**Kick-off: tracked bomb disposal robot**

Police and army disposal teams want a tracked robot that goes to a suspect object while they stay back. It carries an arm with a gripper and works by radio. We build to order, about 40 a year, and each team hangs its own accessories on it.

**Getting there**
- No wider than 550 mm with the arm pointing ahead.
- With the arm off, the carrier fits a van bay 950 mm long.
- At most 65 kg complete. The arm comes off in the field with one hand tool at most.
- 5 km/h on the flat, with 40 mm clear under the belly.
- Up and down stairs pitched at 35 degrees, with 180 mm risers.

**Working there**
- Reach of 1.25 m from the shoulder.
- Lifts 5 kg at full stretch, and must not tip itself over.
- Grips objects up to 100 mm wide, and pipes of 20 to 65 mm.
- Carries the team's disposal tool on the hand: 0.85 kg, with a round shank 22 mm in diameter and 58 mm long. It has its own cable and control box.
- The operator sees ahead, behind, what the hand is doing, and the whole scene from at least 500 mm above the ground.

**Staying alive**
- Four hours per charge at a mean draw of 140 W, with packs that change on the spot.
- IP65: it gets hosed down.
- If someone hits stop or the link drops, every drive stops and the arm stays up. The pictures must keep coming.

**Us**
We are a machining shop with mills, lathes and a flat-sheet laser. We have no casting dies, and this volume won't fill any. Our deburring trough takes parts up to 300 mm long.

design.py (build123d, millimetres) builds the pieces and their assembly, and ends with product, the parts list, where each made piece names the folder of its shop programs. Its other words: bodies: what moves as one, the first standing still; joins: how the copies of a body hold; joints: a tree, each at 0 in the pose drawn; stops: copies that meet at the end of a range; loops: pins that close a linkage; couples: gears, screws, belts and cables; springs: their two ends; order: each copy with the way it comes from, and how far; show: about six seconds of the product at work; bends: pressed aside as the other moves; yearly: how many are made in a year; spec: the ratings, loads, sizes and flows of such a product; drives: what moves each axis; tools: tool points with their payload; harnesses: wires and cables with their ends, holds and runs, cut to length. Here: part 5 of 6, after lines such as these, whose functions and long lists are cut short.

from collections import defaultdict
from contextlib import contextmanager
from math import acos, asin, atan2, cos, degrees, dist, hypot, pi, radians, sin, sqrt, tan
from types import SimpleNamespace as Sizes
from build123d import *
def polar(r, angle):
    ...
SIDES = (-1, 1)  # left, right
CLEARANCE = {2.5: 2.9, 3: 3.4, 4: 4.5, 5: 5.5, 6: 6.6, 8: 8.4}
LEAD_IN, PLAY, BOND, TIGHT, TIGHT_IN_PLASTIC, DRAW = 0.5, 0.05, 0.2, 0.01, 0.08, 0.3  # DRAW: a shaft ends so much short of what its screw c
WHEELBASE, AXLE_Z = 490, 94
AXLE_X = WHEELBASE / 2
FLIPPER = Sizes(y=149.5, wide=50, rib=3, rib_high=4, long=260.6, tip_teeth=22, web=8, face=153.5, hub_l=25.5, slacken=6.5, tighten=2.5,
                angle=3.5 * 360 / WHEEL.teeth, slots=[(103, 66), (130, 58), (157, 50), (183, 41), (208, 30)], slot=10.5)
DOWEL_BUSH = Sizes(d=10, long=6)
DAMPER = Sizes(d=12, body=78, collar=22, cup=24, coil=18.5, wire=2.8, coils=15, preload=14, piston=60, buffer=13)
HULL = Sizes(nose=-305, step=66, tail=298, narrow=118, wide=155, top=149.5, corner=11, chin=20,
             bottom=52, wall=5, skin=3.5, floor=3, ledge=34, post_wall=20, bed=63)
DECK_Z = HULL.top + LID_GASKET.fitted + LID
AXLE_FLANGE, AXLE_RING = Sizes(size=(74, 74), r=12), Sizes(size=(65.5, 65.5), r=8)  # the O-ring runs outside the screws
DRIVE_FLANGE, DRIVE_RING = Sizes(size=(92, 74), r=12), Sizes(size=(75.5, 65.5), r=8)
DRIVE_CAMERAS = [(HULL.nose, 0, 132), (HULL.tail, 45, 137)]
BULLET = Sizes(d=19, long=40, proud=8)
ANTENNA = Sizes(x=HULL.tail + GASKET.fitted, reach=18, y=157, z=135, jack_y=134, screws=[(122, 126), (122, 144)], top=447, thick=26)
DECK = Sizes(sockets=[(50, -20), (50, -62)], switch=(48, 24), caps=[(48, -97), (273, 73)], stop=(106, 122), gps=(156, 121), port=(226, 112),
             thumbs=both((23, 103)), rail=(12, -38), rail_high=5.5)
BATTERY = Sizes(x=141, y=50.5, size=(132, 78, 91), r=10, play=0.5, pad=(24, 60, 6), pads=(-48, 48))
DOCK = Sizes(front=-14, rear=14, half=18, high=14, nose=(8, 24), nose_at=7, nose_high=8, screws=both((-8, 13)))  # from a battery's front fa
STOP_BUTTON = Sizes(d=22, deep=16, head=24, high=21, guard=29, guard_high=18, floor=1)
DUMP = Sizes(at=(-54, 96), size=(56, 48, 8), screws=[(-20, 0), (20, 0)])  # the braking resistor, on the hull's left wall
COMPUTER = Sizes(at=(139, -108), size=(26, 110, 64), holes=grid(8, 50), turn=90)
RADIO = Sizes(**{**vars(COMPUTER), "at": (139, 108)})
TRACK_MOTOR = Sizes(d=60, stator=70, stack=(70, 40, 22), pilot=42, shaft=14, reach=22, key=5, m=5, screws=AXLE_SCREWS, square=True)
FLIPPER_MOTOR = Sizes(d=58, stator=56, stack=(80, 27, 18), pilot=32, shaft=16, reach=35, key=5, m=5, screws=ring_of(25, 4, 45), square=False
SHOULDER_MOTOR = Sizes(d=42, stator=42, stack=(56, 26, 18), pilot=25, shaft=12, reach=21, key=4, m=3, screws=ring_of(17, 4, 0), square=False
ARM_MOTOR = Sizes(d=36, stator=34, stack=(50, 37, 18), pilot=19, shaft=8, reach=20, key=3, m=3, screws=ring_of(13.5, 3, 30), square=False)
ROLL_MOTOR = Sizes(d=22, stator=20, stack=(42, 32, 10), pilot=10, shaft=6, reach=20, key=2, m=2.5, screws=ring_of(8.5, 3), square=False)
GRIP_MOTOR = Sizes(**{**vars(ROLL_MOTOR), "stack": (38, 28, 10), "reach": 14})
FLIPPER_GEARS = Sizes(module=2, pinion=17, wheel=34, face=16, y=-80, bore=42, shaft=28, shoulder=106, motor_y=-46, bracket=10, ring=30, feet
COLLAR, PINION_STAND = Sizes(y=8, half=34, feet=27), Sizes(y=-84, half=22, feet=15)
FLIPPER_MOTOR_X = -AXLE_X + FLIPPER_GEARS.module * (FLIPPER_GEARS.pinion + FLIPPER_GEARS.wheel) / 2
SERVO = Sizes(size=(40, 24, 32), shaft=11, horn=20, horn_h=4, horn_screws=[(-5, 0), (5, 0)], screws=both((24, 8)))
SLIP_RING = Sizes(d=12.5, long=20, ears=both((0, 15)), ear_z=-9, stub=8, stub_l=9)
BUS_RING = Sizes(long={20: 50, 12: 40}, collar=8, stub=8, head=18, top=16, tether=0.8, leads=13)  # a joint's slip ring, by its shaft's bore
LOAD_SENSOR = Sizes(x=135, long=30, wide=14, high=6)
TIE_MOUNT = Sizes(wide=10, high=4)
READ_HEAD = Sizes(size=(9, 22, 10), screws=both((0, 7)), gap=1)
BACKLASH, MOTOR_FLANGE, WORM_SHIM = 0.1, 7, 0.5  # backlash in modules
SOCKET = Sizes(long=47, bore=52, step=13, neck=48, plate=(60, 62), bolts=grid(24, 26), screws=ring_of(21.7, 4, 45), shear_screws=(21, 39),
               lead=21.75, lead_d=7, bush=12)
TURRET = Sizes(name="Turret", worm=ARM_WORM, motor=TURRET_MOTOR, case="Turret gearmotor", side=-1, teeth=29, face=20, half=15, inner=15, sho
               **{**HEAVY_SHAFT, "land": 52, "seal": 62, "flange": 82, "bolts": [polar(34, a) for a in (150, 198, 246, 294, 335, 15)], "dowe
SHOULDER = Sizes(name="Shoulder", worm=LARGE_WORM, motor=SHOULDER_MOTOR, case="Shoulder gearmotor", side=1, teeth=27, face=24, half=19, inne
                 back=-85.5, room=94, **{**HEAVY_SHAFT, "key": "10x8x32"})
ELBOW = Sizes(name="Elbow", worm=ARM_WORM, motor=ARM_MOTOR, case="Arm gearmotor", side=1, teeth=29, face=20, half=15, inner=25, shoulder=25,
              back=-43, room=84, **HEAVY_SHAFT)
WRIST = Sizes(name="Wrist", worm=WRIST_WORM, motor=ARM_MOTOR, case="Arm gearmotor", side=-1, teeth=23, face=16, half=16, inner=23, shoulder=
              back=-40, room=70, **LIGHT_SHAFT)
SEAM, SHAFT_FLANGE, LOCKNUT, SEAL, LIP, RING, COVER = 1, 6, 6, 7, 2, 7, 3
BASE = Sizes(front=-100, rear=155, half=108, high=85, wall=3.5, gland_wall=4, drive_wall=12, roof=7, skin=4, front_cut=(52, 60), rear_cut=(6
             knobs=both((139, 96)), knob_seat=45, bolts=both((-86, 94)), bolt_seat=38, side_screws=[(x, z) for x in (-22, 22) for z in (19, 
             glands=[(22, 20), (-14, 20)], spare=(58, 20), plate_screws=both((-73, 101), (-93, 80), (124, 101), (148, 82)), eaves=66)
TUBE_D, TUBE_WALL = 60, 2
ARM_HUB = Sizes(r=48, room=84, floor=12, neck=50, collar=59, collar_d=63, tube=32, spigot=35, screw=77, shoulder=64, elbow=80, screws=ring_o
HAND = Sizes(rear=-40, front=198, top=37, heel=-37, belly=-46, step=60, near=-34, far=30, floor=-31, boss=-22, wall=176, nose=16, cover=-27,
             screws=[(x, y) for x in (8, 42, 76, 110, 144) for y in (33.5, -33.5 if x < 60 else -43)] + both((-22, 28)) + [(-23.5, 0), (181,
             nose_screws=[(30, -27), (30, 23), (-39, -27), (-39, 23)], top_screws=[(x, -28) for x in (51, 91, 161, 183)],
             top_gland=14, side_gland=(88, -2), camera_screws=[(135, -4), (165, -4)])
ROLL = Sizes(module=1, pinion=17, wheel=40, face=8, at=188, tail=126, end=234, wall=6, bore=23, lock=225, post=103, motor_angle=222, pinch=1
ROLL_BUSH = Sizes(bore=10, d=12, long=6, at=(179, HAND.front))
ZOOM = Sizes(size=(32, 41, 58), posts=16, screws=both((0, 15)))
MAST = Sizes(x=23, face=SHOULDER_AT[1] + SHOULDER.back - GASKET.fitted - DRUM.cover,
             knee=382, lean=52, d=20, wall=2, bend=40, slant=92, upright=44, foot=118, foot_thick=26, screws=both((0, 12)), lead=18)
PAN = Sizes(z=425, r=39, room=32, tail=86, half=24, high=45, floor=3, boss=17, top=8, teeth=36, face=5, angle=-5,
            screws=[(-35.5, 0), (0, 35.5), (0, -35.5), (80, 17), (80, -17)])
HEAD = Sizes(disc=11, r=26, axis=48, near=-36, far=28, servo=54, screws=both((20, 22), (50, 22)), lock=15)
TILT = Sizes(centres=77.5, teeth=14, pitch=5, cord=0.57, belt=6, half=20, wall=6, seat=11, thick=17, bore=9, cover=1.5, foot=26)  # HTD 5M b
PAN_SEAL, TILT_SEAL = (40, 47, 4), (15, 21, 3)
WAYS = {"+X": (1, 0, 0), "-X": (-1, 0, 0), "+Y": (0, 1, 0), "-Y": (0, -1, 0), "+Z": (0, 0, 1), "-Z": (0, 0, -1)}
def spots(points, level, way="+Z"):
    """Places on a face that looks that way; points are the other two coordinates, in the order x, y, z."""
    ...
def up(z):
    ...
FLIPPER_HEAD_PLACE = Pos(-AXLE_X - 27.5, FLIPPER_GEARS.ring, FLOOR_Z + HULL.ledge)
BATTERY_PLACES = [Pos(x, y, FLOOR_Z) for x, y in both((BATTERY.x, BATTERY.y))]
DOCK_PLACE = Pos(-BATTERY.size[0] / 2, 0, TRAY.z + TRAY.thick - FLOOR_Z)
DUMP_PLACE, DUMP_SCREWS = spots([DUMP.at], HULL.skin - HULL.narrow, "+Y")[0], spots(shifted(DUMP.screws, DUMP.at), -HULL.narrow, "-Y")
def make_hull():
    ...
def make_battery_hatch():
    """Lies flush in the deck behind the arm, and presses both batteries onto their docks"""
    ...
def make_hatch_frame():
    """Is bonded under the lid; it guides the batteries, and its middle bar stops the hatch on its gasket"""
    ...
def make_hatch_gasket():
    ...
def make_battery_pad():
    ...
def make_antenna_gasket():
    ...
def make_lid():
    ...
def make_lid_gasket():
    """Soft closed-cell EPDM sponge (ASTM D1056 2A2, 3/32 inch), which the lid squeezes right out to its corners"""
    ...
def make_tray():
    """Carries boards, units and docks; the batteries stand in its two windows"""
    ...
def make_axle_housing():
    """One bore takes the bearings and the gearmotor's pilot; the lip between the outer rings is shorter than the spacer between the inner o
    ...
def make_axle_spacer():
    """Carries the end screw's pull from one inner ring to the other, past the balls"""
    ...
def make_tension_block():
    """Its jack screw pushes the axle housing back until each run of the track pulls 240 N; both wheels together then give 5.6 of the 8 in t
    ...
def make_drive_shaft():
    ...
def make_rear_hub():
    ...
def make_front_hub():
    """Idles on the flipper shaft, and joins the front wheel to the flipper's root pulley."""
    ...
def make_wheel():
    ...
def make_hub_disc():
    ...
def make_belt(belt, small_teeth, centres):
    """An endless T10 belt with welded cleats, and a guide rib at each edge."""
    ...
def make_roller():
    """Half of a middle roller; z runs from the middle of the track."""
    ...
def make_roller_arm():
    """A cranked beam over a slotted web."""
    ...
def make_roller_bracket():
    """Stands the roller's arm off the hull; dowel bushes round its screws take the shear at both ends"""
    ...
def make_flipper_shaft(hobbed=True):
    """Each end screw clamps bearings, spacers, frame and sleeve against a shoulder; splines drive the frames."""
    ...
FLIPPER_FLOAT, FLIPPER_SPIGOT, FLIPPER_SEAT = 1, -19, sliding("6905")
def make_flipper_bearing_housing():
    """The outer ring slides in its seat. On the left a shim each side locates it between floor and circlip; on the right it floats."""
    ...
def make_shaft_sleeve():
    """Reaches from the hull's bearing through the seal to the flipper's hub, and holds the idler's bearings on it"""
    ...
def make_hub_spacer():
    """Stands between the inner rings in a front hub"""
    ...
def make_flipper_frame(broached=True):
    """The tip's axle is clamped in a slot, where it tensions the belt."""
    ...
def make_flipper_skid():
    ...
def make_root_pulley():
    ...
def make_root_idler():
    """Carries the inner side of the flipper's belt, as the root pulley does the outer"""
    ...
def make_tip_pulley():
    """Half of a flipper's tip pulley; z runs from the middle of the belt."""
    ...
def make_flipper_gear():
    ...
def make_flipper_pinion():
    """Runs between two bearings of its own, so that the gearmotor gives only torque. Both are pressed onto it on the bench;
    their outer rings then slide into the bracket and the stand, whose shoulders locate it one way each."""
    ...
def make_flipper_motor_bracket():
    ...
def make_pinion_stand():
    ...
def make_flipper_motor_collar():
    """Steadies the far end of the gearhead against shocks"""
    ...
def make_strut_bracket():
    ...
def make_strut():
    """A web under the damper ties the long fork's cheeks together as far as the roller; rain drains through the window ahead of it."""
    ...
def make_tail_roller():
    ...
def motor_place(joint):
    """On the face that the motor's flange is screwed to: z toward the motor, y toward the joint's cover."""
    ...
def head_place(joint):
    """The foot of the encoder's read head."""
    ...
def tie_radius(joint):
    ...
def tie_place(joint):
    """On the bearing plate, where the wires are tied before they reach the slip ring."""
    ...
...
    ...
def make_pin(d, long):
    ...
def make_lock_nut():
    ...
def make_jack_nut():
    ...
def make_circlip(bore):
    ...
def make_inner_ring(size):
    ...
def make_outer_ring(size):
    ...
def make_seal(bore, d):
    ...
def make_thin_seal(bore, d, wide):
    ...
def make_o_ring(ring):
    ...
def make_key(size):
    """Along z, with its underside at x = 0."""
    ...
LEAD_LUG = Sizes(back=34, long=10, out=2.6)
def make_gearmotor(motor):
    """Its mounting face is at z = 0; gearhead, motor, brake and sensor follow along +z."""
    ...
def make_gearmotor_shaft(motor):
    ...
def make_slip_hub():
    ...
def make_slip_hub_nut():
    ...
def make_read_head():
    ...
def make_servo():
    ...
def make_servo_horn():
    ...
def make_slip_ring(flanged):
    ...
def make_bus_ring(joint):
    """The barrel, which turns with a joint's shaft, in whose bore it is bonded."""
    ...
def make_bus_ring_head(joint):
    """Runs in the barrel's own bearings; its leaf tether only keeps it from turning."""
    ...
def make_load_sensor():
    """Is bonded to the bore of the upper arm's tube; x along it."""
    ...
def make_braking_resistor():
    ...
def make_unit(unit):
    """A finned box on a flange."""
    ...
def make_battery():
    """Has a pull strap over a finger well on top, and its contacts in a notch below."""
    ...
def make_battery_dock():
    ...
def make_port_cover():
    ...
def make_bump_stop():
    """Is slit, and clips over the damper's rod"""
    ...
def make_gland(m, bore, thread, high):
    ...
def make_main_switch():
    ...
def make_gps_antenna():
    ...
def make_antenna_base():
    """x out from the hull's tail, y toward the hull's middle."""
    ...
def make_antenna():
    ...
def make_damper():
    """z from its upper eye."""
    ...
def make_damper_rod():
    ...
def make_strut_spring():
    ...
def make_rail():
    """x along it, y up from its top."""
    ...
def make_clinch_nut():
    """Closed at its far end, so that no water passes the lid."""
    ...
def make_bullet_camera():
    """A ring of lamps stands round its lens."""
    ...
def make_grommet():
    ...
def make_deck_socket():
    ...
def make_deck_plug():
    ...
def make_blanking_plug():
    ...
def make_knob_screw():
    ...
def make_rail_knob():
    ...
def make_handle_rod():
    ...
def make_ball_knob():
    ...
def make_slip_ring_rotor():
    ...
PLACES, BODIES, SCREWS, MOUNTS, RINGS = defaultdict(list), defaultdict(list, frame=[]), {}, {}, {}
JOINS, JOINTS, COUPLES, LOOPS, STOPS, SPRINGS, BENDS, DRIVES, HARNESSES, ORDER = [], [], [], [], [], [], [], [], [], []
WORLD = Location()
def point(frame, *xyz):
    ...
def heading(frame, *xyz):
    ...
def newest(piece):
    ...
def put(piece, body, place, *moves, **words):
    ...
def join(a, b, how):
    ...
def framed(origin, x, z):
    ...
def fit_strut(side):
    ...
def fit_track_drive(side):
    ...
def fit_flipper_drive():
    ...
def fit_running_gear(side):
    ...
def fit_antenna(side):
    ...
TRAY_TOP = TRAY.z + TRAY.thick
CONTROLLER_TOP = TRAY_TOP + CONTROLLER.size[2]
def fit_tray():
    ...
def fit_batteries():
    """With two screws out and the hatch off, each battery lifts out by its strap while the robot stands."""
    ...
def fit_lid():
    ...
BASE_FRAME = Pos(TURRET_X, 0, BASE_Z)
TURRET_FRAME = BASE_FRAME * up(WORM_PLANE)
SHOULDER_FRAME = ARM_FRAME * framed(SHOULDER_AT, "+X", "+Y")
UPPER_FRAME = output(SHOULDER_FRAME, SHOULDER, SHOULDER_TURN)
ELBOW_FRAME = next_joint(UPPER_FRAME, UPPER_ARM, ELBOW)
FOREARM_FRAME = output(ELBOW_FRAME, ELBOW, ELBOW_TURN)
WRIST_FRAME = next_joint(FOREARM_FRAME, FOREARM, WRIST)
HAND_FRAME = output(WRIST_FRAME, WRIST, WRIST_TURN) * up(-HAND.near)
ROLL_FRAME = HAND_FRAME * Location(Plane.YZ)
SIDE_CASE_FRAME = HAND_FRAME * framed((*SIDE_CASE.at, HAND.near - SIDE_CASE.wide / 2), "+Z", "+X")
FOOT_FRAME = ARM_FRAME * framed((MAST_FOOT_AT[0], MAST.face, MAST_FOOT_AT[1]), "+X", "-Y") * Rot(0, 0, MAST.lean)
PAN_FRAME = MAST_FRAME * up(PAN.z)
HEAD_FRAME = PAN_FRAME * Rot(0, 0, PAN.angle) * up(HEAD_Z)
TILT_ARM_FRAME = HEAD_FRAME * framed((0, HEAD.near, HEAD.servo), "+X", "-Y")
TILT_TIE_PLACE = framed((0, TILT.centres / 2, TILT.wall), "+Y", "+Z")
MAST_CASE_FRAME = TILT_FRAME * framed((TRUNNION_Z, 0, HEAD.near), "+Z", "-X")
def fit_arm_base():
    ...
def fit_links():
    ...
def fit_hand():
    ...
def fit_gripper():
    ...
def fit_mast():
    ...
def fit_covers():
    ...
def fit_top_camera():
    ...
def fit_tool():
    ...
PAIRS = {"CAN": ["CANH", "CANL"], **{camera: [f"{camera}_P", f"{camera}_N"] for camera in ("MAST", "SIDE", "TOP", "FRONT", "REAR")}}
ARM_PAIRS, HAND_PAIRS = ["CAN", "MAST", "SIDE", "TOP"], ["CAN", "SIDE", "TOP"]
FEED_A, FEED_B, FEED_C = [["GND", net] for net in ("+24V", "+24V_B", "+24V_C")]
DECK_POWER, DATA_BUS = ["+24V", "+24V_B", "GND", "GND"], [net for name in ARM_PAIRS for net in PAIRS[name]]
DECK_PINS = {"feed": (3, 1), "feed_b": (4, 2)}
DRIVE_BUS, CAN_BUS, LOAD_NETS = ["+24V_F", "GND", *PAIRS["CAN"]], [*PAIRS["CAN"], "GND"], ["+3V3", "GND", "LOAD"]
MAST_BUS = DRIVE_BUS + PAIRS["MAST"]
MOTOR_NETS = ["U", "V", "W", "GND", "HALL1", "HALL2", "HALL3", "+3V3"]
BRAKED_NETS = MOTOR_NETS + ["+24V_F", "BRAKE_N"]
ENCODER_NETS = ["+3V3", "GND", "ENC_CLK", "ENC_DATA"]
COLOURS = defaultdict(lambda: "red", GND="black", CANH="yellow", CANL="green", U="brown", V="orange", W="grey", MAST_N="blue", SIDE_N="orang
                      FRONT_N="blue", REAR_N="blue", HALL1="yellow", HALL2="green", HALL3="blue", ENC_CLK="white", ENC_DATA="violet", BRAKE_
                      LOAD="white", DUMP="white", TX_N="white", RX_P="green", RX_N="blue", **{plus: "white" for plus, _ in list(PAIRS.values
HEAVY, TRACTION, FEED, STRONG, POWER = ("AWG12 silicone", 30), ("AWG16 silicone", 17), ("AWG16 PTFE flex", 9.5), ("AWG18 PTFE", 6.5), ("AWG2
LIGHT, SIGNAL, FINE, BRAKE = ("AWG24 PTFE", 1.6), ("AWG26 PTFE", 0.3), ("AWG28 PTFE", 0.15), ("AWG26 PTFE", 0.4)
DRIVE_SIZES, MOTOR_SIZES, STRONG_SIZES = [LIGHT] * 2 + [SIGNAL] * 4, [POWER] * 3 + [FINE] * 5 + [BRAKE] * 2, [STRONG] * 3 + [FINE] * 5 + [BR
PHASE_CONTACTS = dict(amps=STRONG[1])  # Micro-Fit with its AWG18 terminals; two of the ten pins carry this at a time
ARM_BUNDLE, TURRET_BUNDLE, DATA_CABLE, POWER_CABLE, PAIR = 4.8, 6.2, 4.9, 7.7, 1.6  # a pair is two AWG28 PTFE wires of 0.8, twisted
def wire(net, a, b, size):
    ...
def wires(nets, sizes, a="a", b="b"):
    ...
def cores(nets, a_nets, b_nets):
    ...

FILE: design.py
def twisted(names, a_nets, b_nets, a="a", b="b"):
    return [{"kind": "2x0.08 unjacketed PTFE twisted pair", "d": PAIR, "from": a, "to": b, "cores": cores(PAIRS[name], a_nets, b_nets)} for name in names]


def bus_wires(plug, ring, nets, first=1):
    """One supply and its return, between an XT30 and a slip ring's leads."""
    return [wire(net, f"{plug}.{pin + 1}", f"{ring}.{pin + first}", FEED) for pin, net in enumerate(nets)]


def bus_pairs(names, supplies):
    return twisted(names, DATA_BUS, supplies + [net for name in names for net in PAIRS[name]], "data", "ring")


def socket(board, ref, **words):
    return {"board": board if isinstance(board, str) else f"Joint board-{board}", "ref": ref, **words}


def bus_socket(board, ref):
    return socket(board, ref, fitted_in_place=True, keyed="coloured sleeve")


def terminal(copy, by, frame, where, out, row=None, **words):
    return {"on": copy, "by": by, "at": point(frame, *where), "out": heading(frame, *WAYS[out]), **({"row": heading(frame, *WAYS[row])} if row else {}), **words}


def hold(frame, where, along, **words):
    return {"at": point(frame, *where), "along": heading(frame, *WAYS[along]), **words}


def anchor(piece, body, place, bundle, *moves):
    """A tie mount that is stuck on a face; the bundle runs along the place's x."""
    mount = put("Tie mount", body, place, *moves)
    join("Tie mount", piece, "glue")
    return hold(place, (0, 0, TIE_MOUNT.high + bundle / 2), "+X", tie=mount)


def via(frame, *points):
    return [point(frame, *p) for p in points]


def loom(name, after, runs, conductors=(), cables=(), **nodes):
    holds = {k: node for k, node in nodes.items() if "along" in node and node.get("by") != "strip"}
    HARNESSES.append({"name": name, "after": after, "ends": {k: node for k, node in nodes.items() if k not in holds},
                      "holds": holds, "runs": runs, "wires": list(conductors), "cables": list(cables)})


def lead(name, after, a, way, b, conductors=(), cover=None, pairs=(), **cable):
    """One run from a to b; the way lists free lengths, points and holds."""
    holds = {f"h{k}": item for k, item in enumerate(way) if isinstance(item, dict)}
    run = ["a", *[f"h{k}" if isinstance(item, dict) else item for k, item in enumerate(way)], "b"]
    loom(name, after, [{"via": run, "cover": cover} if cover else run], conductors, [{**cable, "from": "a", "to": "b"}] if cable else pairs, a=a, b=b, **holds)


def camera_lead(name, after, a, way, b):
    nets = PAIRS[name.upper()]
    lead(f"{name} camera", after, a, way, b, kind="2x0.14 twisted pair cable", d=3, cores=cores(nets, nets, nets))


def motor_lug(copy, joint, frame, out):
    motor = joint.motor
    place = frame * motor_place(joint) * up(MOTOR_FLANGE) * Rot(0, 0, joint.worm.clock)
    return terminal(copy, "lead", place, (-motor.d / 2 - LEAD_LUG.out, 0, sum(motor.stack) - LEAD_LUG.back + LEAD_LUG.long * (out == "+Z")), out)


def head_lead(number, place, side):
    return terminal(f"Read head-{number}", "lead", place, (0, side * READ_HEAD.size[1] / 2, READ_HEAD.size[2] / 2), "+Y" if side > 0 else "-Y")


def ring_in(joint):
    """The leads of a slip ring's head; the shoulder's leave through the eye of its board."""
    ring = RINGS[joint.name]
    where, out = ((0, 0, BUS_RING.top), "+Z") if joint is SHOULDER else ((-BUS_RING.head / 2, 0, BUS_RING.leads), "-X")
    return terminal(ring.head, "lead", ring.place, where, out, "+Y")


def ring_out(joint):
    ring = RINGS[joint.name]
    return terminal(ring.barrel, "lead", ring.place, (0, 0, LOCKNUT + 1 - BUS_RING.long[joint.bore]), "-Z")


def wire_track_motors():
    """Tied down in the lane between the batteries, before these go in."""
    for side, hand, z, x, lengths in zip(SIDES, ("Left", "Right"), (80, 104), (-85, -118), ((60, 143, 95), (70, 178, 100))):
        first, second = [anchor("Tray", "frame", Pos(tie_x, -side * 6, TRAY_TOP), 7.4, 120) for tie_x in (72, 160)]
        loom(f"{hand} track motor", newest("Tie mount"),
             [["phases", 46, "y"], ["sense", lengths[0], "y"],
              {"via": ["y", lengths[1], [0, -side * 8.5, 106], "first", 90,
                       "second", lengths[2], [200, -side * 7, (z + 76) / 2], "motor"], "cover": "braid"}],
             wires(MOTOR_NETS[:3], [TRACTION] * 3, "phases", "motor")
             + [wire(net, f"sense.{pin}", f"motor.{pin + 3}", (LIGHT[0], 0.3)) for pin, net in enumerate(MOTOR_NETS[3:] + ["BRAKE_P", "BRAKE_N"], 1)],
             phases=terminal("Track controller-1", "MR60", WORLD, (x, 2, CONTROLLER_TOP), "+Z", "+Y", keyed="length"),
             sense=terminal("Track controller-1", "JST XH 7", WORLD, (x, 24, CONTROLLER_TOP), "+Z", "+Y", keyed="length"),
             y=hold(WORLD, (x + 32, -side * 8, 128), "+X"), first=first, second=second,
             motor=terminal(f"Track gearmotor-{(3 + side) // 2}", "lead", WORLD, (AXLE_X - 10, side * (HULL.wide - HULL.wall - sum(TRACK_MOTOR.stack)), z), "-Y" if side > 0 else "+Y"))

def wire_hull():
    main, controller = "Main board-1", "Track controller-1"
    beside_motor = anchor("Tray", "frame", Pos(-147, -5, TRAY_TOP) * Rot(0, 0, 90), 4.3, 120)
    on_right = anchor("Hull", "frame", framed((18, HULL.narrow - HULL.skin, 112), "+X", "-Y"), 2, 25, (0, 80, 0))
    before_docks = [anchor("Tray", "frame", Pos(46, y, TRAY_TOP) * Rot(0, 0, 90), 2.6, 120) for y in (-40, 40)]
    on_collar = anchor("Flipper motor collar", "frame", Pos(FLIPPER_MOTOR_X, COLLAR.y - FLIPPER_GEARS.bracket / 2, AXLE_Z + COLLAR.half), 2, 60)
    on_bracket = anchor("Flipper motor bracket", "frame", Pos(FLIPPER_MOTOR_X, FLIPPER_GEARS.motor_y - FLIPPER_GEARS.bracket / 2, AXLE_Z + 30), 3, 60)
    on_side = [anchor("Hull", "frame", framed((x, HULL.skin - HULL.narrow, 108), "+X", "+Y"), 3, 25, (0, -80, 0)) for x in (18, -125)]
    on_tail = [anchor("Hull", "frame", framed((HULL.tail - HULL.wall, y, z), "+Y", "-X"), 3, 12, (0, -60, 0)) for y, z in ((-50, 142), (-45, 130))]
    now = newest("Tie mount")

    def port(piece, by, end, z, y=105):
        """On the front or rear end of the computer or the radio."""
        unit, side = (COMPUTER, -1) if piece == "Computer" else (RADIO, 1)
        return terminal(f"{piece}-1", by, WORLD, (unit.at[0] + end * (unit.size[1] / 2 - 10), side * y, z), "+X" if end > 0 else "-X", "+Y")

    def deck_socket(k, piece, pitch):
        return terminal(f"{piece} socket-1", "solder", WORLD, (*DECK.sockets[k], DECK_Z - 8), "-Z", "+Y", pitch=pitch)

    for side, hand, plug, jack_y, way in zip(SIDES, ("Left", "Right"), (2, 1), (102, 114),
                                             ([190, [232, 85, 134], [255, 5, 142], on_tail[0], 112, [270, -91, 135], [255, -120, 135]], [92, [238, 124, 132]])):
        y = side * BATTERY.y
        lead(f"{hand} battery", now, socket(main, f"J{plug}"), [95, [32, y, 124], [62, y, 122]],
             terminal(f"Battery dock-{3 - plug}", "lead", BATTERY_PLACES[2 - plug] * DOCK_PLACE, (DOCK.front / 2 - 1, 0, DOCK.high), "+Z", "+Y"), wires(["GND", f"BAT{plug}"], [HEAVY] * 2))
        lead(f"{hand} antenna", now, port("Radio", "SMA", 1, 126, jack_y), way,
             terminal(f"Antenna base-{3 - plug}", "SMA", WORLD, (ANTENNA.x - HULL.wall - 2, side * ANTENNA.jack_y, ANTENNA.z), "-X"), kind="coax RG316", d=2.5)
    lead("Main switch", now, socket(main, "J3", keyed="red housing"), [135, [3, 34, 130], [16, 66, 138], [42, 68, 140]],
         terminal("Main switch-1", "screw", WORLD, (DECK.switch[0], DECK.switch[1] + 9.5, DECK_Z - 15), "+Y", "+X"), wires(["VBAT", "VSW"], [HEAVY] * 2))
    lead("Stop button", now, socket(main, "J10"), [150, [-10, 4, 106], [-14, 60, 112], [-4, 100, 112], on_right, 120, [48, 96, 122], [76, 108, 141]],
         terminal("Stop button-1", "lead", Pos(*DECK.stop, DECK_Z), (1 - STOP_BUTTON.d / 2, 0, 3 - STOP_BUTTON.deep), "-X"), wires(["VLOGIC", "VCOIL"], [(LIGHT[0], 0.1)] * 2), "twisted")
    lead("Braking resistor", now, socket(main, "J13", keyed="coloured sleeve"), [100, [-48, -56, 124], [-52, -84, 138], [-54, -107, 134]],
         terminal("Braking resistor-1", "lead", DUMP_PLACE, (0, -DUMP.size[1] / 2, DUMP.size[2] / 2), "-Y", "+X"), wires(["DUMP", "VMOT"], [(FEED[0], 11.5)] * 2), "twisted")
    lead("Track supply", now, socket(main, "J4"), [85, [-64, 34, 128]], terminal(controller, "ferrule", WORLD, (-85, 46, CONTROLLER_TOP), "+Z", "+Y", pitch=7.5),
         wires(["GND", "VMOT"], [(HEAVY[0], 28)] * 2))
    lead("Track bus", now, socket(main, "J9", keyed="length"), [65, [-58, -22, 102], [-76, -27, 88]], terminal(controller, "JST PH 3", WORLD, (-82, -10, 84), "-Y", "+X"),
         wires(CAN_BUS, [SIGNAL] * 3), "twisted")
    lead("Flipper supply", now, socket(main, "J6", keyed="coloured sleeve"), [95, [-64, -46, 126]], socket(1, "J1", keyed="coloured sleeve"), wires(["GND", "+24V_C>+24V"], [STRONG] * 2))
    lead("Flipper bus", now, socket(main, "J12", keyed="length"), [95, [-40, -66, 104], [-74, -76, 106]], socket(1, "J6"), pairs=twisted(["CAN"], CAN_BUS, DATA_BUS))
    lead("Flipper motor", now, socket(1, "J3", **PHASE_CONTACTS), [100, [-138, -54, 114], [-146, -34, 88], beside_motor, 66, [-147, 24, 80]],
         terminal("Flipper gearmotor-1", "lead", WORLD, (FLIPPER_MOTOR_X + FLIPPER_MOTOR.d / 2 - 1, 45, AXLE_Z), "+X"), wires(BRAKED_NETS, STRONG_SIZES))
    lead("Flipper encoder", now, socket(1, "J4"), [140, [-142, -72, 118], [-165, -8, 134], on_collar, 108, [-235, 3, 126], [-266, 0, 104]],
         head_lead(1, FLIPPER_HEAD_PLACE, -1), wires(ENCODER_NETS, [FINE] * 4), "twisted")
    camera_lead("Front", now, port("Computer", "JST PH 2", -1, 108), [76, on_side[0], 148, [-8, -101, 108], [-100, -101, 108], on_side[1], 105, [-158, -85, 122], on_bracket, 100, [-238, -22, 134]],
                terminal("Bullet camera-1", "lead", Pos(*DRIVE_CAMERAS[0]), (BULLET.long - BULLET.proud, 0, 0), "+X"))
    camera_lead("Rear", now, port("Computer", "JST PH 2", 1, 126),
                [145, [228, -100, 129], [272, -82, 130], on_tail[1], 135, [262, -10, 129], [246, 22, 133]],
                terminal("Bullet camera-2", "lead", Pos(*DRIVE_CAMERAS[1]), (3 * BULLET.proud - BULLET.long, 0, 0), "-X"))
    lead("Computer", now, socket(main, "J7"), [105, [20, -80, 108], [60, -103, 95]], port("Computer", "JST XH 4", -1, 94), wires(["VLOGIC"] + DRIVE_BUS[1:], DRIVE_SIZES), "twisted")
    lead("Radio supply", now, socket(main, "J8"), [100, [27, 80, 108], [60, 103, 95]], port("Radio", "JST XH 2", -1, 94), wires(["+12V", "GND"], [LIGHT] * 2), "twisted")
    lead("Radio link", now, port("Computer", "JST GH 4", -1, 81), [95, [58, -92, 78], before_docks[0], 82, before_docks[1], 95, [58, 92, 78]], port("Radio", "JST GH 4", -1, 81),
         wires(["TX_P", "TX_N", "RX_P", "RX_N"], [FINE] * 4), "twisted")
    lead("GPS", now, terminal("Radio-1", "U.FL", WORLD, (150, 104, TRAY_TOP + RADIO.size[2]), "+Z", exit=[1, 0, 0]), [115, [185, 106, 137], [196, 122, 140], [180, 128, 144]],
         terminal("GPS antenna-1", "U.FL", WORLD, (*DECK.gps, DECK_Z - 7), "-Z", exit=[1, 0, 0]), kind="coax RG178", d=1.8)
    lead("Deck data", now, port("Computer", "JST GH 8", -1, 122), [165, [55, -100, 124], [28, -78, 138], [24, -40, 138], [42, -22, 126]], deck_socket(0, "Data", 1.5),
         pairs=twisted(ARM_PAIRS, DATA_BUS, DATA_BUS))
    loom("Deck power", now, [["feed", 36, "y"], ["feed_b", 30, "y"], ["y", 110, [14, -74, 122], [42, -68, 120], "deck"]], deck_wires("deck"),
         feed=socket(main, "J5", keyed="coloured sleeve"), feed_b=socket(main, "J11", keyed="coloured sleeve"), y=hold(WORLD, (-8, -44, 122), "+X"), deck=deck_socket(1, "Power", 3))


def deck_wires(end):
    """From the two XT30 of the arm's supplies to the four ways of the deck's power lead."""
    return [wire(DECK_POWER[way - 1], f"{plug}.{pin}", f"{end}.{way}", FEED) for plug, ways in DECK_PINS.items() for pin, way in enumerate(ways, 1)]


def wire_turret():
    base, drum_ = BASE_FRAME, SHOULDER_FRAME
    (x0, y0), (x1, y1), wide = CABLE_WAY
    on_wall = anchor("Turret base", "frame", base * spots([(40, 14)], BASE.half - BASE.wall, "-Y")[0], TURRET_BUNDLE, (0, -40, 0))
    in_drum = anchor("Shoulder housing", "turret", drum_ * Pos(x1, y1, -66) * Rot(0, 0, degrees(atan2(y1 - y0, x1 - x0)))
                     * framed((-TIE_MOUNT.wide / 2, -wide / 2, 0), "-Z", "+Y"), TURRET_BUNDLE, (40, 0, 0))
    now = newest("Tie mount")
    lead("Turret motor", now, socket(3, "J3"), [100, *via(base, (126, 32, 32), (137, -8, 33))], motor_lug("Turret gearmotor-1", TURRET, TURRET_FRAME, "+Z"), wires(MOTOR_NETS, MOTOR_SIZES))
    lead("Turret encoder", now, socket(3, "J4"), [125, *via(base, (108, 14, 42), (60, 20, 24), (42, 26, 15))], head_lead(3, TURRET_FRAME * head_place(TURRET), -1),
         wires(ENCODER_NETS, [FINE] * 4), "twisted")
    whole_bus = bus_wires("feed", "ring", FEED_A) + bus_wires("feed_b", "ring", FEED_B, 3), bus_pairs(ARM_PAIRS, FEED_A + FEED_B)
    loom("Turret bus", now,
         [["feed", 34, "y"], ["feed_b", 29, "y"], ["data", 60, *via(base, (66, 37, 28)), "y"],
          ["y", 55, *via(base, (62, 86, 16)), "wall", 140, *via(base, (6, 85, 10), (-22, 50, 8), (-24, 22, 8)), "ring"]], *whole_bus,
         feed=bus_socket(3, "J2"), feed_b=bus_socket(3, "J9"), data=bus_socket(3, "J7"), y=hold(base, (66, 62, 22), "+Y"), wall=on_wall, ring=ring_in(TURRET))
    loom("Turret riser", now,
         [["ring", 85, *via(base, (0, 0, 100)), *via(drum_, (32, 46, -50)), "tie", 40, *via(drum_, (29, 32, -81)), "y"], ["y", 29, "data"], ["y", 26, "feed"], ["y", 33, "feed_b"]], *whole_bus,
         feed=bus_socket(2, "J1"), feed_b=bus_socket(2, "J8"), data=bus_socket(2, "J6"), y=hold(drum_, (19, 16, -80), "-Y"), tie=in_drum, ring=ring_out(TURRET))
    lead("Shoulder motor", now, socket(2, "J3", fitted_in_place=True, **PHASE_CONTACTS),
         [220, *via(drum_, (-16, 10, -77), (6, 34, -68), (20, 39, -52), (28, 42, -30), (44, 45, -22.5), (62, 45, -22.5), (95, 35, -12))],
         motor_lug("Shoulder gearmotor-1", SHOULDER, drum_, "-Z"), wires(BRAKED_NETS, STRONG_SIZES), "braid")
    lead("Shoulder encoder", now, socket(2, "J4"), [95, *via(drum_, (-36, 6, -66), (-38, -20, -54), (-27, -31, -38))], head_lead(2, drum_ * head_place(SHOULDER), 1),
         wires(ENCODER_NETS, [FINE] * 4), "twisted")
    plugs, loops, glands = [], [], []
    for end, plug, size, (x, y), (gland, z) in zip(("Data", "Power"), ("M12 8", "M12 power 4"), ("M12", "M16"), DECK.sockets, BASE.glands):
        plugs.append(terminal(f"{end} socket-1", plug, WORLD, (x, y, DECK_Z + 50), "+Z", drawn=f"{end} plug-1", fitted_in_place=True))
        loops.append([180, [x + 5, y + 18, 240], [x - 3, gland, 222], [x - 25, gland, 188]])
        glands.append(hold(base, (BASE.rear + 6, gland, z), "-X", by=f"Gland {size}-1"))
    lead("Data lead", now, plugs[0], [*loops[0], glands[0], 115, *via(base, (100, 27, 22))], bus_socket(3, "J6"),
         kind="8x0.14 twisted pair cable", d=DATA_CABLE, cores=cores(DATA_BUS, DATA_BUS, DATA_BUS))
    loom("Power lead", now,
         [["plug", *loops[1], "gland", 31, "strip"], ["strip", 75, *via(base, (104, -4, 12)), "y"], ["y", 41, "feed"], ["y", 44, "feed_b"]], deck_wires("strip"),
         [{"kind": "4x1.31 silicone flex cable", "d": POWER_CABLE, "from": "plug", "to": "strip",
           "cores": [[net, str(k), str(k), COLOURS[net], FEED[1]] for k, net in enumerate(DECK_POWER, 1)]}],
         plug=plugs[1], gland=glands[1], strip=hold(base, (BASE.rear - 25, *BASE.glands[1]), "-X", by="strip"), y=hold(base, (88, 30, 12), "+Y"),
         feed=bus_socket(3, "J1"), feed_b=bus_socket(3, "J8"))


def wire_riser(joint, board, grip, way, to_feed, to_data):
    """From the barrel of a joint's slip ring, through its shaft to the next board."""
    loom(f"{joint.name} riser", MOUNTS["Hand"], [["ring", *way, "grip"], ["grip", *to_feed, "feed"], ["grip", *to_data, "data"]],
         bus_wires("feed", "ring", FEED_A), bus_pairs(HAND_PAIRS, FEED_A), ring=ring_out(joint), grip=grip, feed=bus_socket(board, "J1"), data=bus_socket(board, "J6"))


def wire_link(name, hub, joint, frame, board, motor, lengths):
    """From the driver in a link's hub, along the tube to the next joint's motor, encoder and slip ring."""
    side, r, low, high = joint.side, tie_radius(joint), -joint.inner - 7, -joint.inner - BUS_RING.leads
    face, (to_motor, to_tie, to_plate, to_head, to_ring) = frame * motor_place(joint), lengths
    lead(f"{joint.name} motor", newest("Tie mount"), socket(board, "J3"),
         [to_motor, *via(hub, (4, 16, 51), (34, 5, ARM_HUB.tube + 10), (70, 5, ARM_HUB.tube + 6)), *via(face, (-18, 6, 140))],
         motor_lug(motor, joint, frame, "+Z"), wires(BRAKED_NETS, MOTOR_SIZES), "braid")
    loom(name, newest("Tie mount"),
         [["feed", 47, *via(hub, (17, -20, 56), (22, -8, 51)), "hub"], ["data", 55, *via(hub, (12, -31, 46), (25, -18, 46)), "hub"],
          ["sense", 82, *via(hub, (-18, 8, 49), (8, 6, 46)), "hub"],
          {"via": ["hub", to_tie, *via(hub, (70, -4, ARM_HUB.tube + 6)), *via(face, (0, 19, 125)), "tie"], "cover": "braid"},
          ["tie", to_plate, *via(face, (0, SOCKET.lead, 12), (0, SOCKET.lead, -7)), *via(frame, (*polar(r + 6, side * 48), low)), "plate"],
          ["plate", to_head, *via(frame, (-r - 1, 0, low + 1), (*polar(r + 1, -side * 135), low)), "head"],
          ["plate", to_ring, *via(frame, (*polar(r, side * 140), high + 2), (3 - r, side * 5, high)), "ring"]],
         bus_wires("feed", "ring", FEED_A) + wires(ENCODER_NETS, [FINE] * 4, "sense", "head"), bus_pairs(HAND_PAIRS, FEED_A),
         feed=bus_socket(board, "J2"), data=bus_socket(board, "J7"), sense=socket(board, "J4", fitted_in_place=True),
         ring=ring_in(joint), head=head_lead(board, frame * head_place(joint), side),
         hub=hold(hub, (34, -4, ARM_HUB.tube + 10), "+X"), tie=hold(face, (0, (ARM_MOTOR.stator + ARM_BUNDLE) / 2, 70), "-Z", tie=motor, after=motor),
         plate=hold(frame * tie_place(joint), (0, 0, TIE_MOUNT.high + 2.5), "+X", tie=MOUNTS[joint.name]))


def wire_arm():
    hand, board = HAND_FRAME, "Hand board-1"
    in_hand = anchor("Hand housing", "hand", hand * spots([(12, 14)], HAND.heel + 7, "+Y")[0], ARM_BUNDLE, (0, -50, 0))
    now = MOUNTS["Hand"] = newest("Tie mount")
    loom("Shoulder bus", now,
         [["feed", 65, *via(SHOULDER_FRAME, (25, -16, -79), (7, -13, -76)), "y"], ["data", 60, *via(SHOULDER_FRAME, (26, 5, -72), (8, 3, -73)), "y"], ["y", 14, "ring"]],
         bus_wires("feed", "ring", ["GND", "+24V_B>+24V"]), bus_pairs(HAND_PAIRS, FEED_A),
         feed=bus_socket(2, "J9"), data=bus_socket(2, "J7"), y=hold(SHOULDER_FRAME, (0, 0, -59), "+Z"), ring=ring_in(SHOULDER))
    for k, (joint, hub, through) in enumerate(((SHOULDER, UPPER_FRAME, 64), (ELBOW, FOREARM_FRAME, 40))):
        wire_riser(joint, 4 + k, hold(PLACES["Grommet"][k], (0, 0, 0), "+Z", by=f"Grommet-{k + 1}"), [through],
                   [60, *via(hub, (1, -1, 49), (5, -8, 57))], [50, *via(hub, (-2, -3, 42), (-1, -12, 47))])
    wire_link("Upper arm", UPPER_FRAME, ELBOW, ELBOW_FRAME, 4, "Arm gearmotor-1", (352, 307, 145, 102, 72))
    wire_link("Forearm", FOREARM_FRAME, WRIST, WRIST_FRAME, 5, "Arm gearmotor-2", (435, 392, 137, 75, 52))
    wire_riser(WRIST, board, in_hand, [100, *via(hand, (0, 0, -20), (-6, -12, 8))], [43, *via(hand, (29, -16, 23))], [75, *via(hand, (36, -14, 21), (36, 4, 18))])
    lead("Load sensor", now, socket(4, "J10"), [130, *via(UPPER_FRAME, (31, 12, 37), (48, 5, 32), (100, 14, 30))],
         terminal("Load sensor-1", "lead", PLACES["Load sensor"][0], (0, TUBE_D / 2 - TUBE_WALL - LOAD_SENSOR.high / 2, 0), "-X"), wires(LOAD_NETS, [FINE] * 3), "twisted")
    lead("Roll motor", now, socket(board, "J2"), [55, *via(hand, (70, -10, 9), (79, -19, -6))],
         terminal("Roll gearmotor-1", "lead", hand, (HAND.wall - sum(ROLL_MOTOR.stack), -21, -14), "-X"), wires(["+24V_ROLL"] + DRIVE_BUS[1:], DRIVE_SIZES))
    ring = PLACES["Roll slip ring"][0]
    lead("Grip feed", now, socket(board, "J3"), [52, *via(hand, (73, 7, 11))], terminal("Roll slip ring-1", "lead", ring, (0, 0, -SLIP_RING.long), "-Z"), wires(DRIVE_BUS, DRIVE_SIZES))
    lead("Grip motor", "Roll slip ring-1", terminal("Roll slip ring rotor-1", "lead", ring, (0, 0, SLIP_RING.stub_l), "+Z"), [30, *via(ring, (0, 7, SLIP_RING.stub_l + 10))],
         terminal("Grip gearmotor-1", "solder", ROLL_FRAME, (0, 0, ROLL.end - ROLL.wall - sum(GRIP_MOTOR.stack)), "-Z", "+X", pitch=2), wires(DRIVE_BUS, DRIVE_SIZES))
    top, side, cap, case = [hold(place, (0, 0, 3), "+Z", by=f"Gland M8-{k}") for k, place in enumerate(PLACES["Gland M8"], 1)]
    camera_lead("Side", now, socket(board, "J4", fitted_in_place=True, keyed="label"), [110, *via(hand, (62, -18, 19), (86, -6, 8)), side, 54, *via(hand, (95, -8, -61)), cap, 23],
                terminal("Zoom camera-1", "lead", SIDE_CASE_FRAME, (0, 0, ZOOM.posts), "-Z"))
    camera_lead("Top", now, socket(board, "J5", fitted_in_place=True, keyed="label"), [85, *via(hand, (34, 14, 19), (17, 6, 8)), top, 57, case, 40],
                terminal("Bullet camera-3", "lead", PLACES["Bullet camera"][2], (0, 0, -BULLET.long), "-Z"))


def wire_mast():
    pan, head, arm, ring = PAN_FRAME, HEAD_FRAME, TILT_ARM_FRAME, PLACES["Slip ring"][0]
    loom("Mast", MOUNTS["Hand"],
         [{"via": ["board", 210, *via(SHOULDER_FRAME, (19, 19, -68), (5, 28, -75), (-7, 27, -88)),
                   *via(FOOT_FRAME, (MAST.lead + 8, 0, 11), (MAST.foot - 15, 0, MAST.foot_thick / 2)), "y"], "cover": "braid"},
          ["y", 30, "ring"], ["y", 40, *via(pan, (7, 0, 7)), "servo"]],
         wires(DRIVE_BUS[:2], DRIVE_SIZES, "board", "servo") + wires(DRIVE_BUS, DRIVE_SIZES, "servo", "ring"),
         twisted(["CAN"], MAST_BUS, DRIVE_BUS, "board", "servo") + twisted(["MAST"], MAST_BUS, MAST_BUS, "board", "ring"),
         board=socket(2, "J5", fitted_in_place=True), y=hold(pan, (0, 0, -12), "+Z"), ring=terminal("Slip ring-1", "lead", ring, (0, 0, -SLIP_RING.long), "-Z"),
         servo=terminal("Servo-1", "solder", pan, (PAN.teeth - SERVO.shaft, 0, 11), "-X", "+Y", pitch=2.5))
    loom("Pan head", "Tilt belt-1",
         [["ring", 25, "y"], ["y", 50, *via(head, (0, 14, 36)), "servo"],
          {"via": ["y", 130, *via(head, (8, 12, 48), (2, 2, 66), (0, -30, 67)), *via(arm, (0, 17, TILT.wall + 3)), "tie",
                   130, *via(arm, (0, 60, TILT.thick - 2), (0, TILT.centres - 5, TILT.thick - 2), (0, TILT.centres, 5), (0, TILT.centres, -12)),
                   *via(MAST_CASE_FRAME, (16, 0, 30), (12, 0, 7)), "camera"], "cover": "twisted"}],
         wires(DRIVE_BUS, DRIVE_SIZES, "ring", "servo") + [wire(net, f"ring.{pin + 4}", f"camera.{pin}", ("AWG30 PTFE", 0.3)) for pin, net in enumerate(PAIRS["MAST"], 1)],
         ring=terminal("Slip ring rotor-1", "lead", ring, (0, 0, SLIP_RING.stub_l), "+Z"), y=hold(head, (0, 2, 16), "+Z"),
         servo=terminal("Servo-2", "solder", head, (0, HEAD.near + SERVO.size[2], 46), "+Y", "+X", pitch=2.5),
         tie=hold(arm * TILT_TIE_PLACE, (0, 0, TIE_MOUNT.high + 0.7), "+X", tie=MOUNTS["Tilt"]),
         camera=terminal("Zoom camera-2", "JST GH 2", MAST_CASE_FRAME, (-5, 0, ZOOM.posts), "-Z", "+Y", fitted_in_place=True))


put("Hull", "frame", WORLD, 30)
for fit in (fit_strut, fit_track_drive):
    for flank in SIDES:
        fit(flank)
fit_flipper_drive()
for fit in (fit_running_gear, fit_antenna):
    for flank in SIDES:
        fit(flank)
for fit in (fit_tray, wire_track_motors, wire_hull, fit_lid, fit_arm_base, fit_links,
            fit_hand, fit_top_camera, wire_arm, fit_gripper, fit_mast, wire_mast, fit_covers, fit_tool, fit_batteries):
    fit()


def copies(piece, shape):
    return [place * shape for place in PLACES[piece]]


if __name__ == "__main__":
    assembly = Compound(children=[
        *copies("Hull", make_hull()),  # Hull
        *copies("Axle housing", make_axle_housing()),  # Axle housing
        *copies("Flipper bearing housing", make_flipper_bearing_housing()),  # Flipper bearing housing
        *copies("Tension block", make_tension_block()),  # Tension block
        *copies("Roller arm", make_roller_arm()),  # Roller arm
        *copies("Roller bracket", make_roller_bracket()),  # Roller bracket
        *copies("Strut bracket", make_strut_bracket()),  # Strut bracket
        *copies("Strut", make_strut()),  # Strut
        *copies("Turret base", make_turret_base()),  # Turret base
        *copies("Deck rail", make_deck_rail()),  # Deck rail
        *copies("Shoulder housing", make_shoulder_housing()),  # Shoulder housing
        *copies("Shoulder cover", make_shoulder_cover()),  # Shoulder cover
        *copies("Shoulder motor flange", make_shoulder_motor_flange()),  # Shoulder motor flange
        *copies("Shoulder hub", make_shoulder_hub()),  # Shoulder hub
        *copies("Elbow hub", make_elbow_hub()),  # Elbow hub
        *copies("Hub cap", make_hub_cap()),  # Hub cap
        *copies("Upper arm tube", make_upper_arm_tube()),  # Upper arm tube
        *copies("Forearm tube", make_forearm_tube()),  # Forearm tube
        *copies("Tube flange", make_tube_flange()),  # Tube flange
        *copies("Elbow housing", make_elbow_housing()),  # Elbow housing
        *copies("Elbow cover", make_elbow_cover()),  # Elbow cover
        *copies("Wrist housing", make_wrist_housing()),  # Wrist housing
        *copies("Wrist cover", make_wrist_cover()),  # Wrist cover
        *copies("Hand housing", make_hand_housing()),  # Hand housing
        *copies("Hand cover", make_hand_cover()),  # Hand cover
        *copies("Hand nose", make_hand_nose()),  # Hand nose
        *copies("Sight mount", make_sight_mount()),  # Sight mount
        *copies("Top camera case", make_top_camera_case()),  # Top camera case
        *copies("Side camera case", make_side_camera_case()),  # Side camera case
        *copies("Side camera cap", make_side_camera_cap()),  # Side camera cap
        *copies("Mast camera case", make_mast_camera_case()),  # Mast camera case
        *copies("Mast camera cap", make_mast_camera_cap()),  # Mast camera cap
        *copies("Tool block", make_tool_block()),  # Tool block
        *copies("Mast foot", make_mast_foot()),  # Mast foot
        *copies("Pan base", make_pan_base()),  # Pan base
        *copies("Pan top", make_pan_top()),  # Pan top
        *copies("Pan head", make_pan_head()),  # Pan head
        *copies("Tilt arm", make_tilt_arm()),  # Tilt arm
        *copies("Tilt cover", make_tilt_cover()),  # Tilt cover
        *copies("Front hub", make_front_hub()),  # Front hub
        *copies("Shoulder motor can", make_shoulder_motor_can()),  # Shoulder motor can
        *copies("Turret plate", make_turret_plate()),  # Turret plate
        *copies("Lid", make_lid()),  # Lid
        *copies("Battery hatch", make_battery_hatch()),  # Battery hatch
        *copies("Hatch frame", make_hatch_frame()),  # Hatch frame
        *copies("Tray", make_tray()),  # Tray
        *copies("Hub disc", make_hub_disc()),  # Hub disc
        *copies("Pinion stand", make_pinion_stand()),  # Pinion stand
        *copies("Flipper motor bracket", make_flipper_motor_bracket()),  # Flipper motor bracket
        *copies("Turret worm block", make_turret_worm_block()),  # Turret worm block
        *copies("Shoulder bearing plate", make_shoulder_bearing_plate()),  # Shoulder bearing plate
        *copies("Elbow bearing plate", make_elbow_bearing_plate()),  # Elbow bearing plate
        *copies("Wrist bearing plate", make_wrist_bearing_plate()),  # Wrist bearing plate
        *copies("Flipper motor collar", make_flipper_motor_collar()),  # Flipper motor collar
        *copies("Motor flange", make_motor_flange()),  # Motor flange
        *copies("Tilt pulley", make_tilt_pulley()),  # Tilt pulley
        *copies("Tilt trunnion", make_tilt_trunnion()),  # Tilt trunnion
        *copies("Flipper frame", make_flipper_frame()),  # Flipper frame
        *copies("Rear hub", make_rear_hub()),  # Rear hub
        *copies("Gripper body", make_gripper_body()),  # Gripper body
        *copies("Gripper cheek", make_gripper_cheek()),  # Gripper cheek
        *copies("Inner link", make_inner_link()),  # Inner link
        *copies("Outer link", make_outer_link()),  # Outer link
        *copies("Finger", make_finger()),  # Finger
        *copies("Pan spindle", make_pan_spindle()),  # Pan spindle
        *copies("Spacer ring", make_spacer_ring()),  # Spacer ring
        *copies("Hub spacer", make_hub_spacer()),  # Hub spacer
        *copies("Axle spacer", make_axle_spacer()),  # Axle spacer
        *copies("Drive shaft", make_drive_shaft()),  # Drive shaft
        *copies("Flipper shaft", make_flipper_shaft()),  # Flipper shaft
        *copies("Turret shaft", make_turret_shaft()),  # Turret shaft
        *copies("Shoulder shaft", make_shoulder_shaft()),  # Shoulder shaft
        *copies("Elbow shaft", make_elbow_shaft()),  # Elbow shaft
        *copies("Wrist shaft", make_wrist_shaft()),  # Wrist shaft
        *copies("Shaft nut M35", make_shaft_nut_m35()),  # Shaft nut M35
        *copies("Shaft nut M20", make_shaft_nut_m20()),  # Shaft nut M20
        *copies("Roll spindle", make_roll_spindle()),  # Roll spindle
        *copies("Flipper gear", make_flipper_gear()),  # Flipper gear

        *copies("Flipper pinion", make_flipper_pinion()),  # Flipper pinion
        *copies("Roll pinion", make_roll_pinion()),  # Roll pinion
        *copies("Grip screw", make_grip_screw()),  # Grip screw
        *copies("Mast", make_mast()),  # Mast
        *copies("Strut spring", make_strut_spring()),  # Strut spring
        *copies("Grip nut", make_grip_nut()),  # Grip nut
        *copies("Pan pinion", make_pan_pinion()),  # Pan pinion
        *copies("Roller", make_roller()),  # Roller
        *copies("Flipper skid", make_flipper_skid()),  # Flipper skid
        *copies("Slip ring post", make_slip_ring_post()),  # Slip ring post
        *copies("Tail roller", make_tail_roller()),  # Tail roller
        *copies("Root pulley", make_root_pulley()),  # Root pulley
        *copies("Root idler", make_root_idler()),  # Root idler
        *copies("Tip pulley", make_tip_pulley()),  # Tip pulley
        *copies("Spindle plug", make_spindle_plug()),  # Spindle plug
        *copies("Wheel", make_wheel()),  # Wheel
        *copies("Lid gasket", make_lid_gasket()),  # Lid gasket
        *copies("Finger pad", make_finger_pad()),  # Finger pad
        *copies("Antenna gasket", make_antenna_gasket()),  # Antenna gasket
        *copies("Shoulder gasket", make_shoulder_gasket()),  # Shoulder gasket
        *copies("Hub gasket", make_hub_gasket()),  # Hub gasket
        *copies("Elbow gasket", make_elbow_gasket()),  # Elbow gasket
        *copies("Wrist gasket", make_wrist_gasket()),  # Wrist gasket
        *copies("Hand gasket", make_hand_gasket()),  # Hand gasket
        *copies("Battery pad", make_battery_pad()),  # Battery pad
        *copies("Hatch gasket", make_hatch_gasket()),  # Hatch gasket
        *copies("Main board", make_main_board()),  # Main board
        *copies("Joint board", make_joint_board()),  # Joint board
        *copies("Hand board", make_hand_board()),  # Hand board
        *copies("Antenna", make_antenna()),  # Antenna
        *copies("Antenna base", make_antenna_base()),  # Antenna base
        *copies("Arm gearmotor", make_gearmotor(ARM_MOTOR)),  # Arm gearmotor
        *copies("Arm gearmotor shaft", make_gearmotor_shaft(ARM_MOTOR)),  # Arm gearmotor shaft
        *copies("Arm worm", make_worm(ELBOW)),  # Arm worm
        *copies("Arm worm wheel", make_worm_wheel(ELBOW)),  # Arm worm wheel
        *copies("Axle O-ring", make_o_ring(AXLE_RING)),  # Axle O-ring
        *copies("Ball knob", make_ball_knob()),  # Ball knob
        *copies("Battery", make_battery()),  # Battery
        *copies("Battery dock", make_battery_dock()),  # Battery dock
        *copies("Bearing 30-8 inner", make_inner_ring("30-8")),  # Bearing 30-8 inner
        *copies("Bearing 30-8 outer", make_outer_ring("30-8")),  # Bearing 30-8 outer
        *copies("Bearing 30202 inner", make_inner_ring("30202")),  # Bearing 30202 inner
        *copies("Bearing 30202 outer", make_outer_ring("30202")),  # Bearing 30202 outer
        *copies("Bearing 32004 inner", make_inner_ring("32004")),  # Bearing 32004 inner
        *copies("Bearing 32004 outer", make_outer_ring("32004")),  # Bearing 32004 outer
        *copies("Bearing 3802 inner", make_inner_ring("3802")),  # Bearing 3802 inner
        *copies("Bearing 3802 outer", make_outer_ring("3802")),  # Bearing 3802 outer
        *copies("Bearing 6004 inner", make_inner_ring("6004")),  # Bearing 6004 inner
        *copies("Bearing 6004 outer", make_outer_ring("6004")),  # Bearing 6004 outer
        *copies("Bearing 608 inner", make_inner_ring("608")),  # Bearing 608 inner
        *copies("Bearing 608 outer", make_outer_ring("608")),  # Bearing 608 outer
        *copies("Bearing 6804 inner", make_inner_ring("6804")),  # Bearing 6804 inner
        *copies("Bearing 6804 outer", make_outer_ring("6804")),  # Bearing 6804 outer
        *copies("Bearing 6805 inner", make_inner_ring("6805")),  # Bearing 6805 inner
        *copies("Bearing 6805 outer", make_outer_ring("6805")),  # Bearing 6805 outer
        *copies("Bearing 6806 inner", make_inner_ring("6806")),  # Bearing 6806 inner
        *copies("Bearing 6806 outer", make_outer_ring("6806")),  # Bearing 6806 outer
        *copies("Bearing 6808 inner", make_inner_ring("6808")),  # Bearing 6808 inner
        *copies("Bearing 6808 outer", make_outer_ring("6808")),  # Bearing 6808 outer
        *copies("Bearing 6905 inner", make_inner_ring("6905")),  # Bearing 6905 inner
        *copies("Bearing 6905 outer", make_outer_ring("6905")),  # Bearing 6905 outer
        *copies("Bearing 6907 inner", make_inner_ring("6907")),  # Bearing 6907 inner
        *copies("Bearing 6907 outer", make_outer_ring("6907")),  # Bearing 6907 outer
        *copies("Bearing 7200B inner", make_inner_ring("7200B")),  # Bearing 7200B inner
        *copies("Bearing 7200B outer", make_outer_ring("7200B")),  # Bearing 7200B outer
        *copies("Blanking plug", make_blanking_plug()),  # Blanking plug
        *copies("Braking resistor", make_braking_resistor()),  # Braking resistor
        *copies("Bullet camera", make_bullet_camera()),  # Bullet camera
        *copies("Bump stop", make_bump_stop()),  # Bump stop
        *copies("Circlip 22", make_circlip(22)),  # Circlip 22
        *copies("Circlip 42", make_circlip(42)),  # Circlip 42
        *copies("Clinch nut M6", make_clinch_nut()),  # Clinch nut M6
        *copies("Computer", make_unit(COMPUTER)),  # Computer
        *copies("Damper", make_damper()),  # Damper
        *copies("Damper collar", make_ring(DAMPER.d, DAMPER.coil + 1, 4)),  # Damper collar
        *copies("Damper rod", make_damper_rod()),  # Damper rod
        *copies("Data plug", make_deck_plug()),  # Data plug
        *copies("Data socket", make_deck_socket()),  # Data socket
        *copies("Dowel bush", make_ring(CLEARANCE[6], DOWEL_BUSH.d, DOWEL_BUSH.long)),  # Dowel bush
        *copies("Drive O-ring", make_o_ring(DRIVE_RING)),  # Drive O-ring
        *copies("Encoder ring 28x44", make_ring(28 + PLAY, 44, 5)),  # Encoder ring 28x44
        *copies("Encoder ring 28x34", make_ring(28 + PLAY, 34, 5)),  # Encoder ring 28x34
        *copies("Encoder ring 48x54", make_ring(48 + PLAY, 54, 5)),  # Encoder ring 48x54
        *copies("Flipper belt", make_belt(FLIPPER, FLIPPER.tip_teeth, FLIPPER.long)),  # Flipper belt
        *copies("Flipper gearmotor", make_gearmotor(FLIPPER_MOTOR)),  # Flipper gearmotor
        *copies("Flipper gearmotor shaft", make_gearmotor_shaft(FLIPPER_MOTOR)),  # Flipper gearmotor shaft
        *copies("GPS antenna", make_gps_antenna()),  # GPS antenna
        *copies("Gland M12", make_gland(12, DATA_CABLE, 6, 17)),  # Gland M12
        *copies("Gland M16", make_gland(16, POWER_CABLE, 8, 20)),  # Gland M16
        *copies("Gland M8", make_gland(8, 3, 4, 10)),  # Gland M8
        *copies("Grip gearmotor", make_gearmotor(GRIP_MOTOR)),  # Grip gearmotor
        *copies("Grip gearmotor shaft", make_gearmotor_shaft(GRIP_MOTOR)),  # Grip gearmotor shaft
        *copies("Grommet", make_grommet()),  # Grommet
        *copies("Handle rod", make_handle_rod()),  # Handle rod
        *copies("Jack nut", make_jack_nut()),  # Jack nut
        *copies("Key 10x8x28", make_key("10x8x28")),  # Key 10x8x28
        *copies("Key 10x8x32", make_key("10x8x32")),  # Key 10x8x32
        *copies("Key 6x4x28", make_key("6x4x28")),  # Key 6x4x28
        *copies("Key 6x6x25", make_key("6x6x25")),  # Key 6x6x25
        *copies("Key 8x7x40", make_key("8x7x40")),  # Key 8x7x40
        *copies("Knob screw", make_knob_screw()),  # Knob screw
        *copies("Lead bush", make_ring(SOCKET.lead_d - 1, SOCKET.lead_d - PLAY, SOCKET.bush)),  # Lead bush
        *copies("Load sensor", make_load_sensor()),  # Load sensor
        *copies("Lock nut M8", make_lock_nut()),  # Lock nut M8
        *copies("Main switch", make_main_switch()),  # Main switch
        *copies("Pan seal", make_thin_seal(*PAN_SEAL)),  # Pan seal
        *copies("Pin 5x16", make_pin(5, 16)),  # Pin 5x16
        *copies("Pin 5x22", make_pin(5, 22)),  # Pin 5x22
        *copies("Pin 5x24", make_pin(5, 24)),  # Pin 5x24
        *copies("Pin 6x12", make_pin(6, 12)),  # Pin 6x12
        *copies("Pin 8x12", make_pin(8, 12)),  # Pin 8x12
        *copies("Pinion bush", make_ring(ROLL_BUSH.bore, ROLL_BUSH.d + 0.03, ROLL_BUSH.long)),  # Pinion bush
        *copies("Port cover", make_port_cover()),  # Port cover
        *copies("Power plug", make_deck_plug()),  # Power plug
        *copies("Power socket", make_deck_socket()),  # Power socket
        *copies("Radio", make_unit(RADIO)),  # Radio
        *copies("Rail", make_rail()),  # Rail
        *copies("Rail knob", make_rail_knob()),  # Rail knob
        *copies("Read head", make_read_head()),  # Read head
        *copies("Roll gearmotor", make_gearmotor(ROLL_MOTOR)),  # Roll gearmotor
        *copies("Roll gearmotor shaft", make_gearmotor_shaft(ROLL_MOTOR)),  # Roll gearmotor shaft
        *copies("Roll slip ring", make_slip_ring(flanged=False)),  # Roll slip ring
        *copies("Roll slip ring rotor", make_slip_ring_rotor()),  # Roll slip ring rotor
        *copies("Seal 22x32", make_seal(22, 32)),  # Seal 22x32
        *copies("Seal 30x42", make_seal(30, 42)),  # Seal 30x42
        *copies("Seal 40x55", make_seal(40, 55)),  # Seal 40x55
        *copies("Seal 52x62", make_seal(52, 62)),  # Seal 52x62
        *copies("Shaft sleeve", make_shaft_sleeve()),  # Shaft sleeve
        *copies("Servo", make_servo()),  # Servo
        *copies("Servo horn", make_servo_horn()),  # Servo horn
        *copies("Shim 20x28x1.5", make_ring(20 + 2 * PLAY, 28 - 2 * PLAY, 1.5)),  # Shim 20x28x1.5
        *copies("Shim 25x35x0.5", make_ring(25 + 2 * PLAY, 35 - 2 * PLAY, 0.5)),  # Shim 25x35x0.5
        *copies("Shim 35x42x0.5", make_ring(35 + 2 * PLAY, 42 - 2 * PLAY, 0.5)),  # Shim 35x42x0.5
        *copies("Shim 35x42x1", make_ring(35 + 2 * PLAY, 42 - 2 * PLAY, FLIPPER_FLOAT)),  # Shim 35x42x1
        *copies("Shim 8x14x1", make_ring(8 + 2 * PLAY, 14 - 2 * PLAY, 1)),  # Shim 8x14x1
        *copies("Shoulder gearmotor", make_gearmotor(SHOULDER_MOTOR)),  # Shoulder gearmotor
        *copies("Shoulder gearmotor shaft", make_gearmotor_shaft(SHOULDER_MOTOR)),  # Shoulder gearmotor shaft
        *copies("Shoulder worm", make_worm(SHOULDER)),  # Shoulder worm
        *copies("Shoulder worm wheel", make_worm_wheel(SHOULDER)),  # Shoulder worm wheel
        *copies("Slip hub", make_slip_hub()),  # Slip hub
        *copies("Slip hub nut", make_slip_hub_nut()),  # Slip hub nut
        *copies("Slip ring", make_slip_ring(flanged=True)),  # Slip ring
        *copies("Slip ring 12 barrel", make_bus_ring(WRIST)),  # Slip ring 12 barrel
        *copies("Slip ring 12 head", make_bus_ring_head(WRIST)),  # Slip ring 12 head
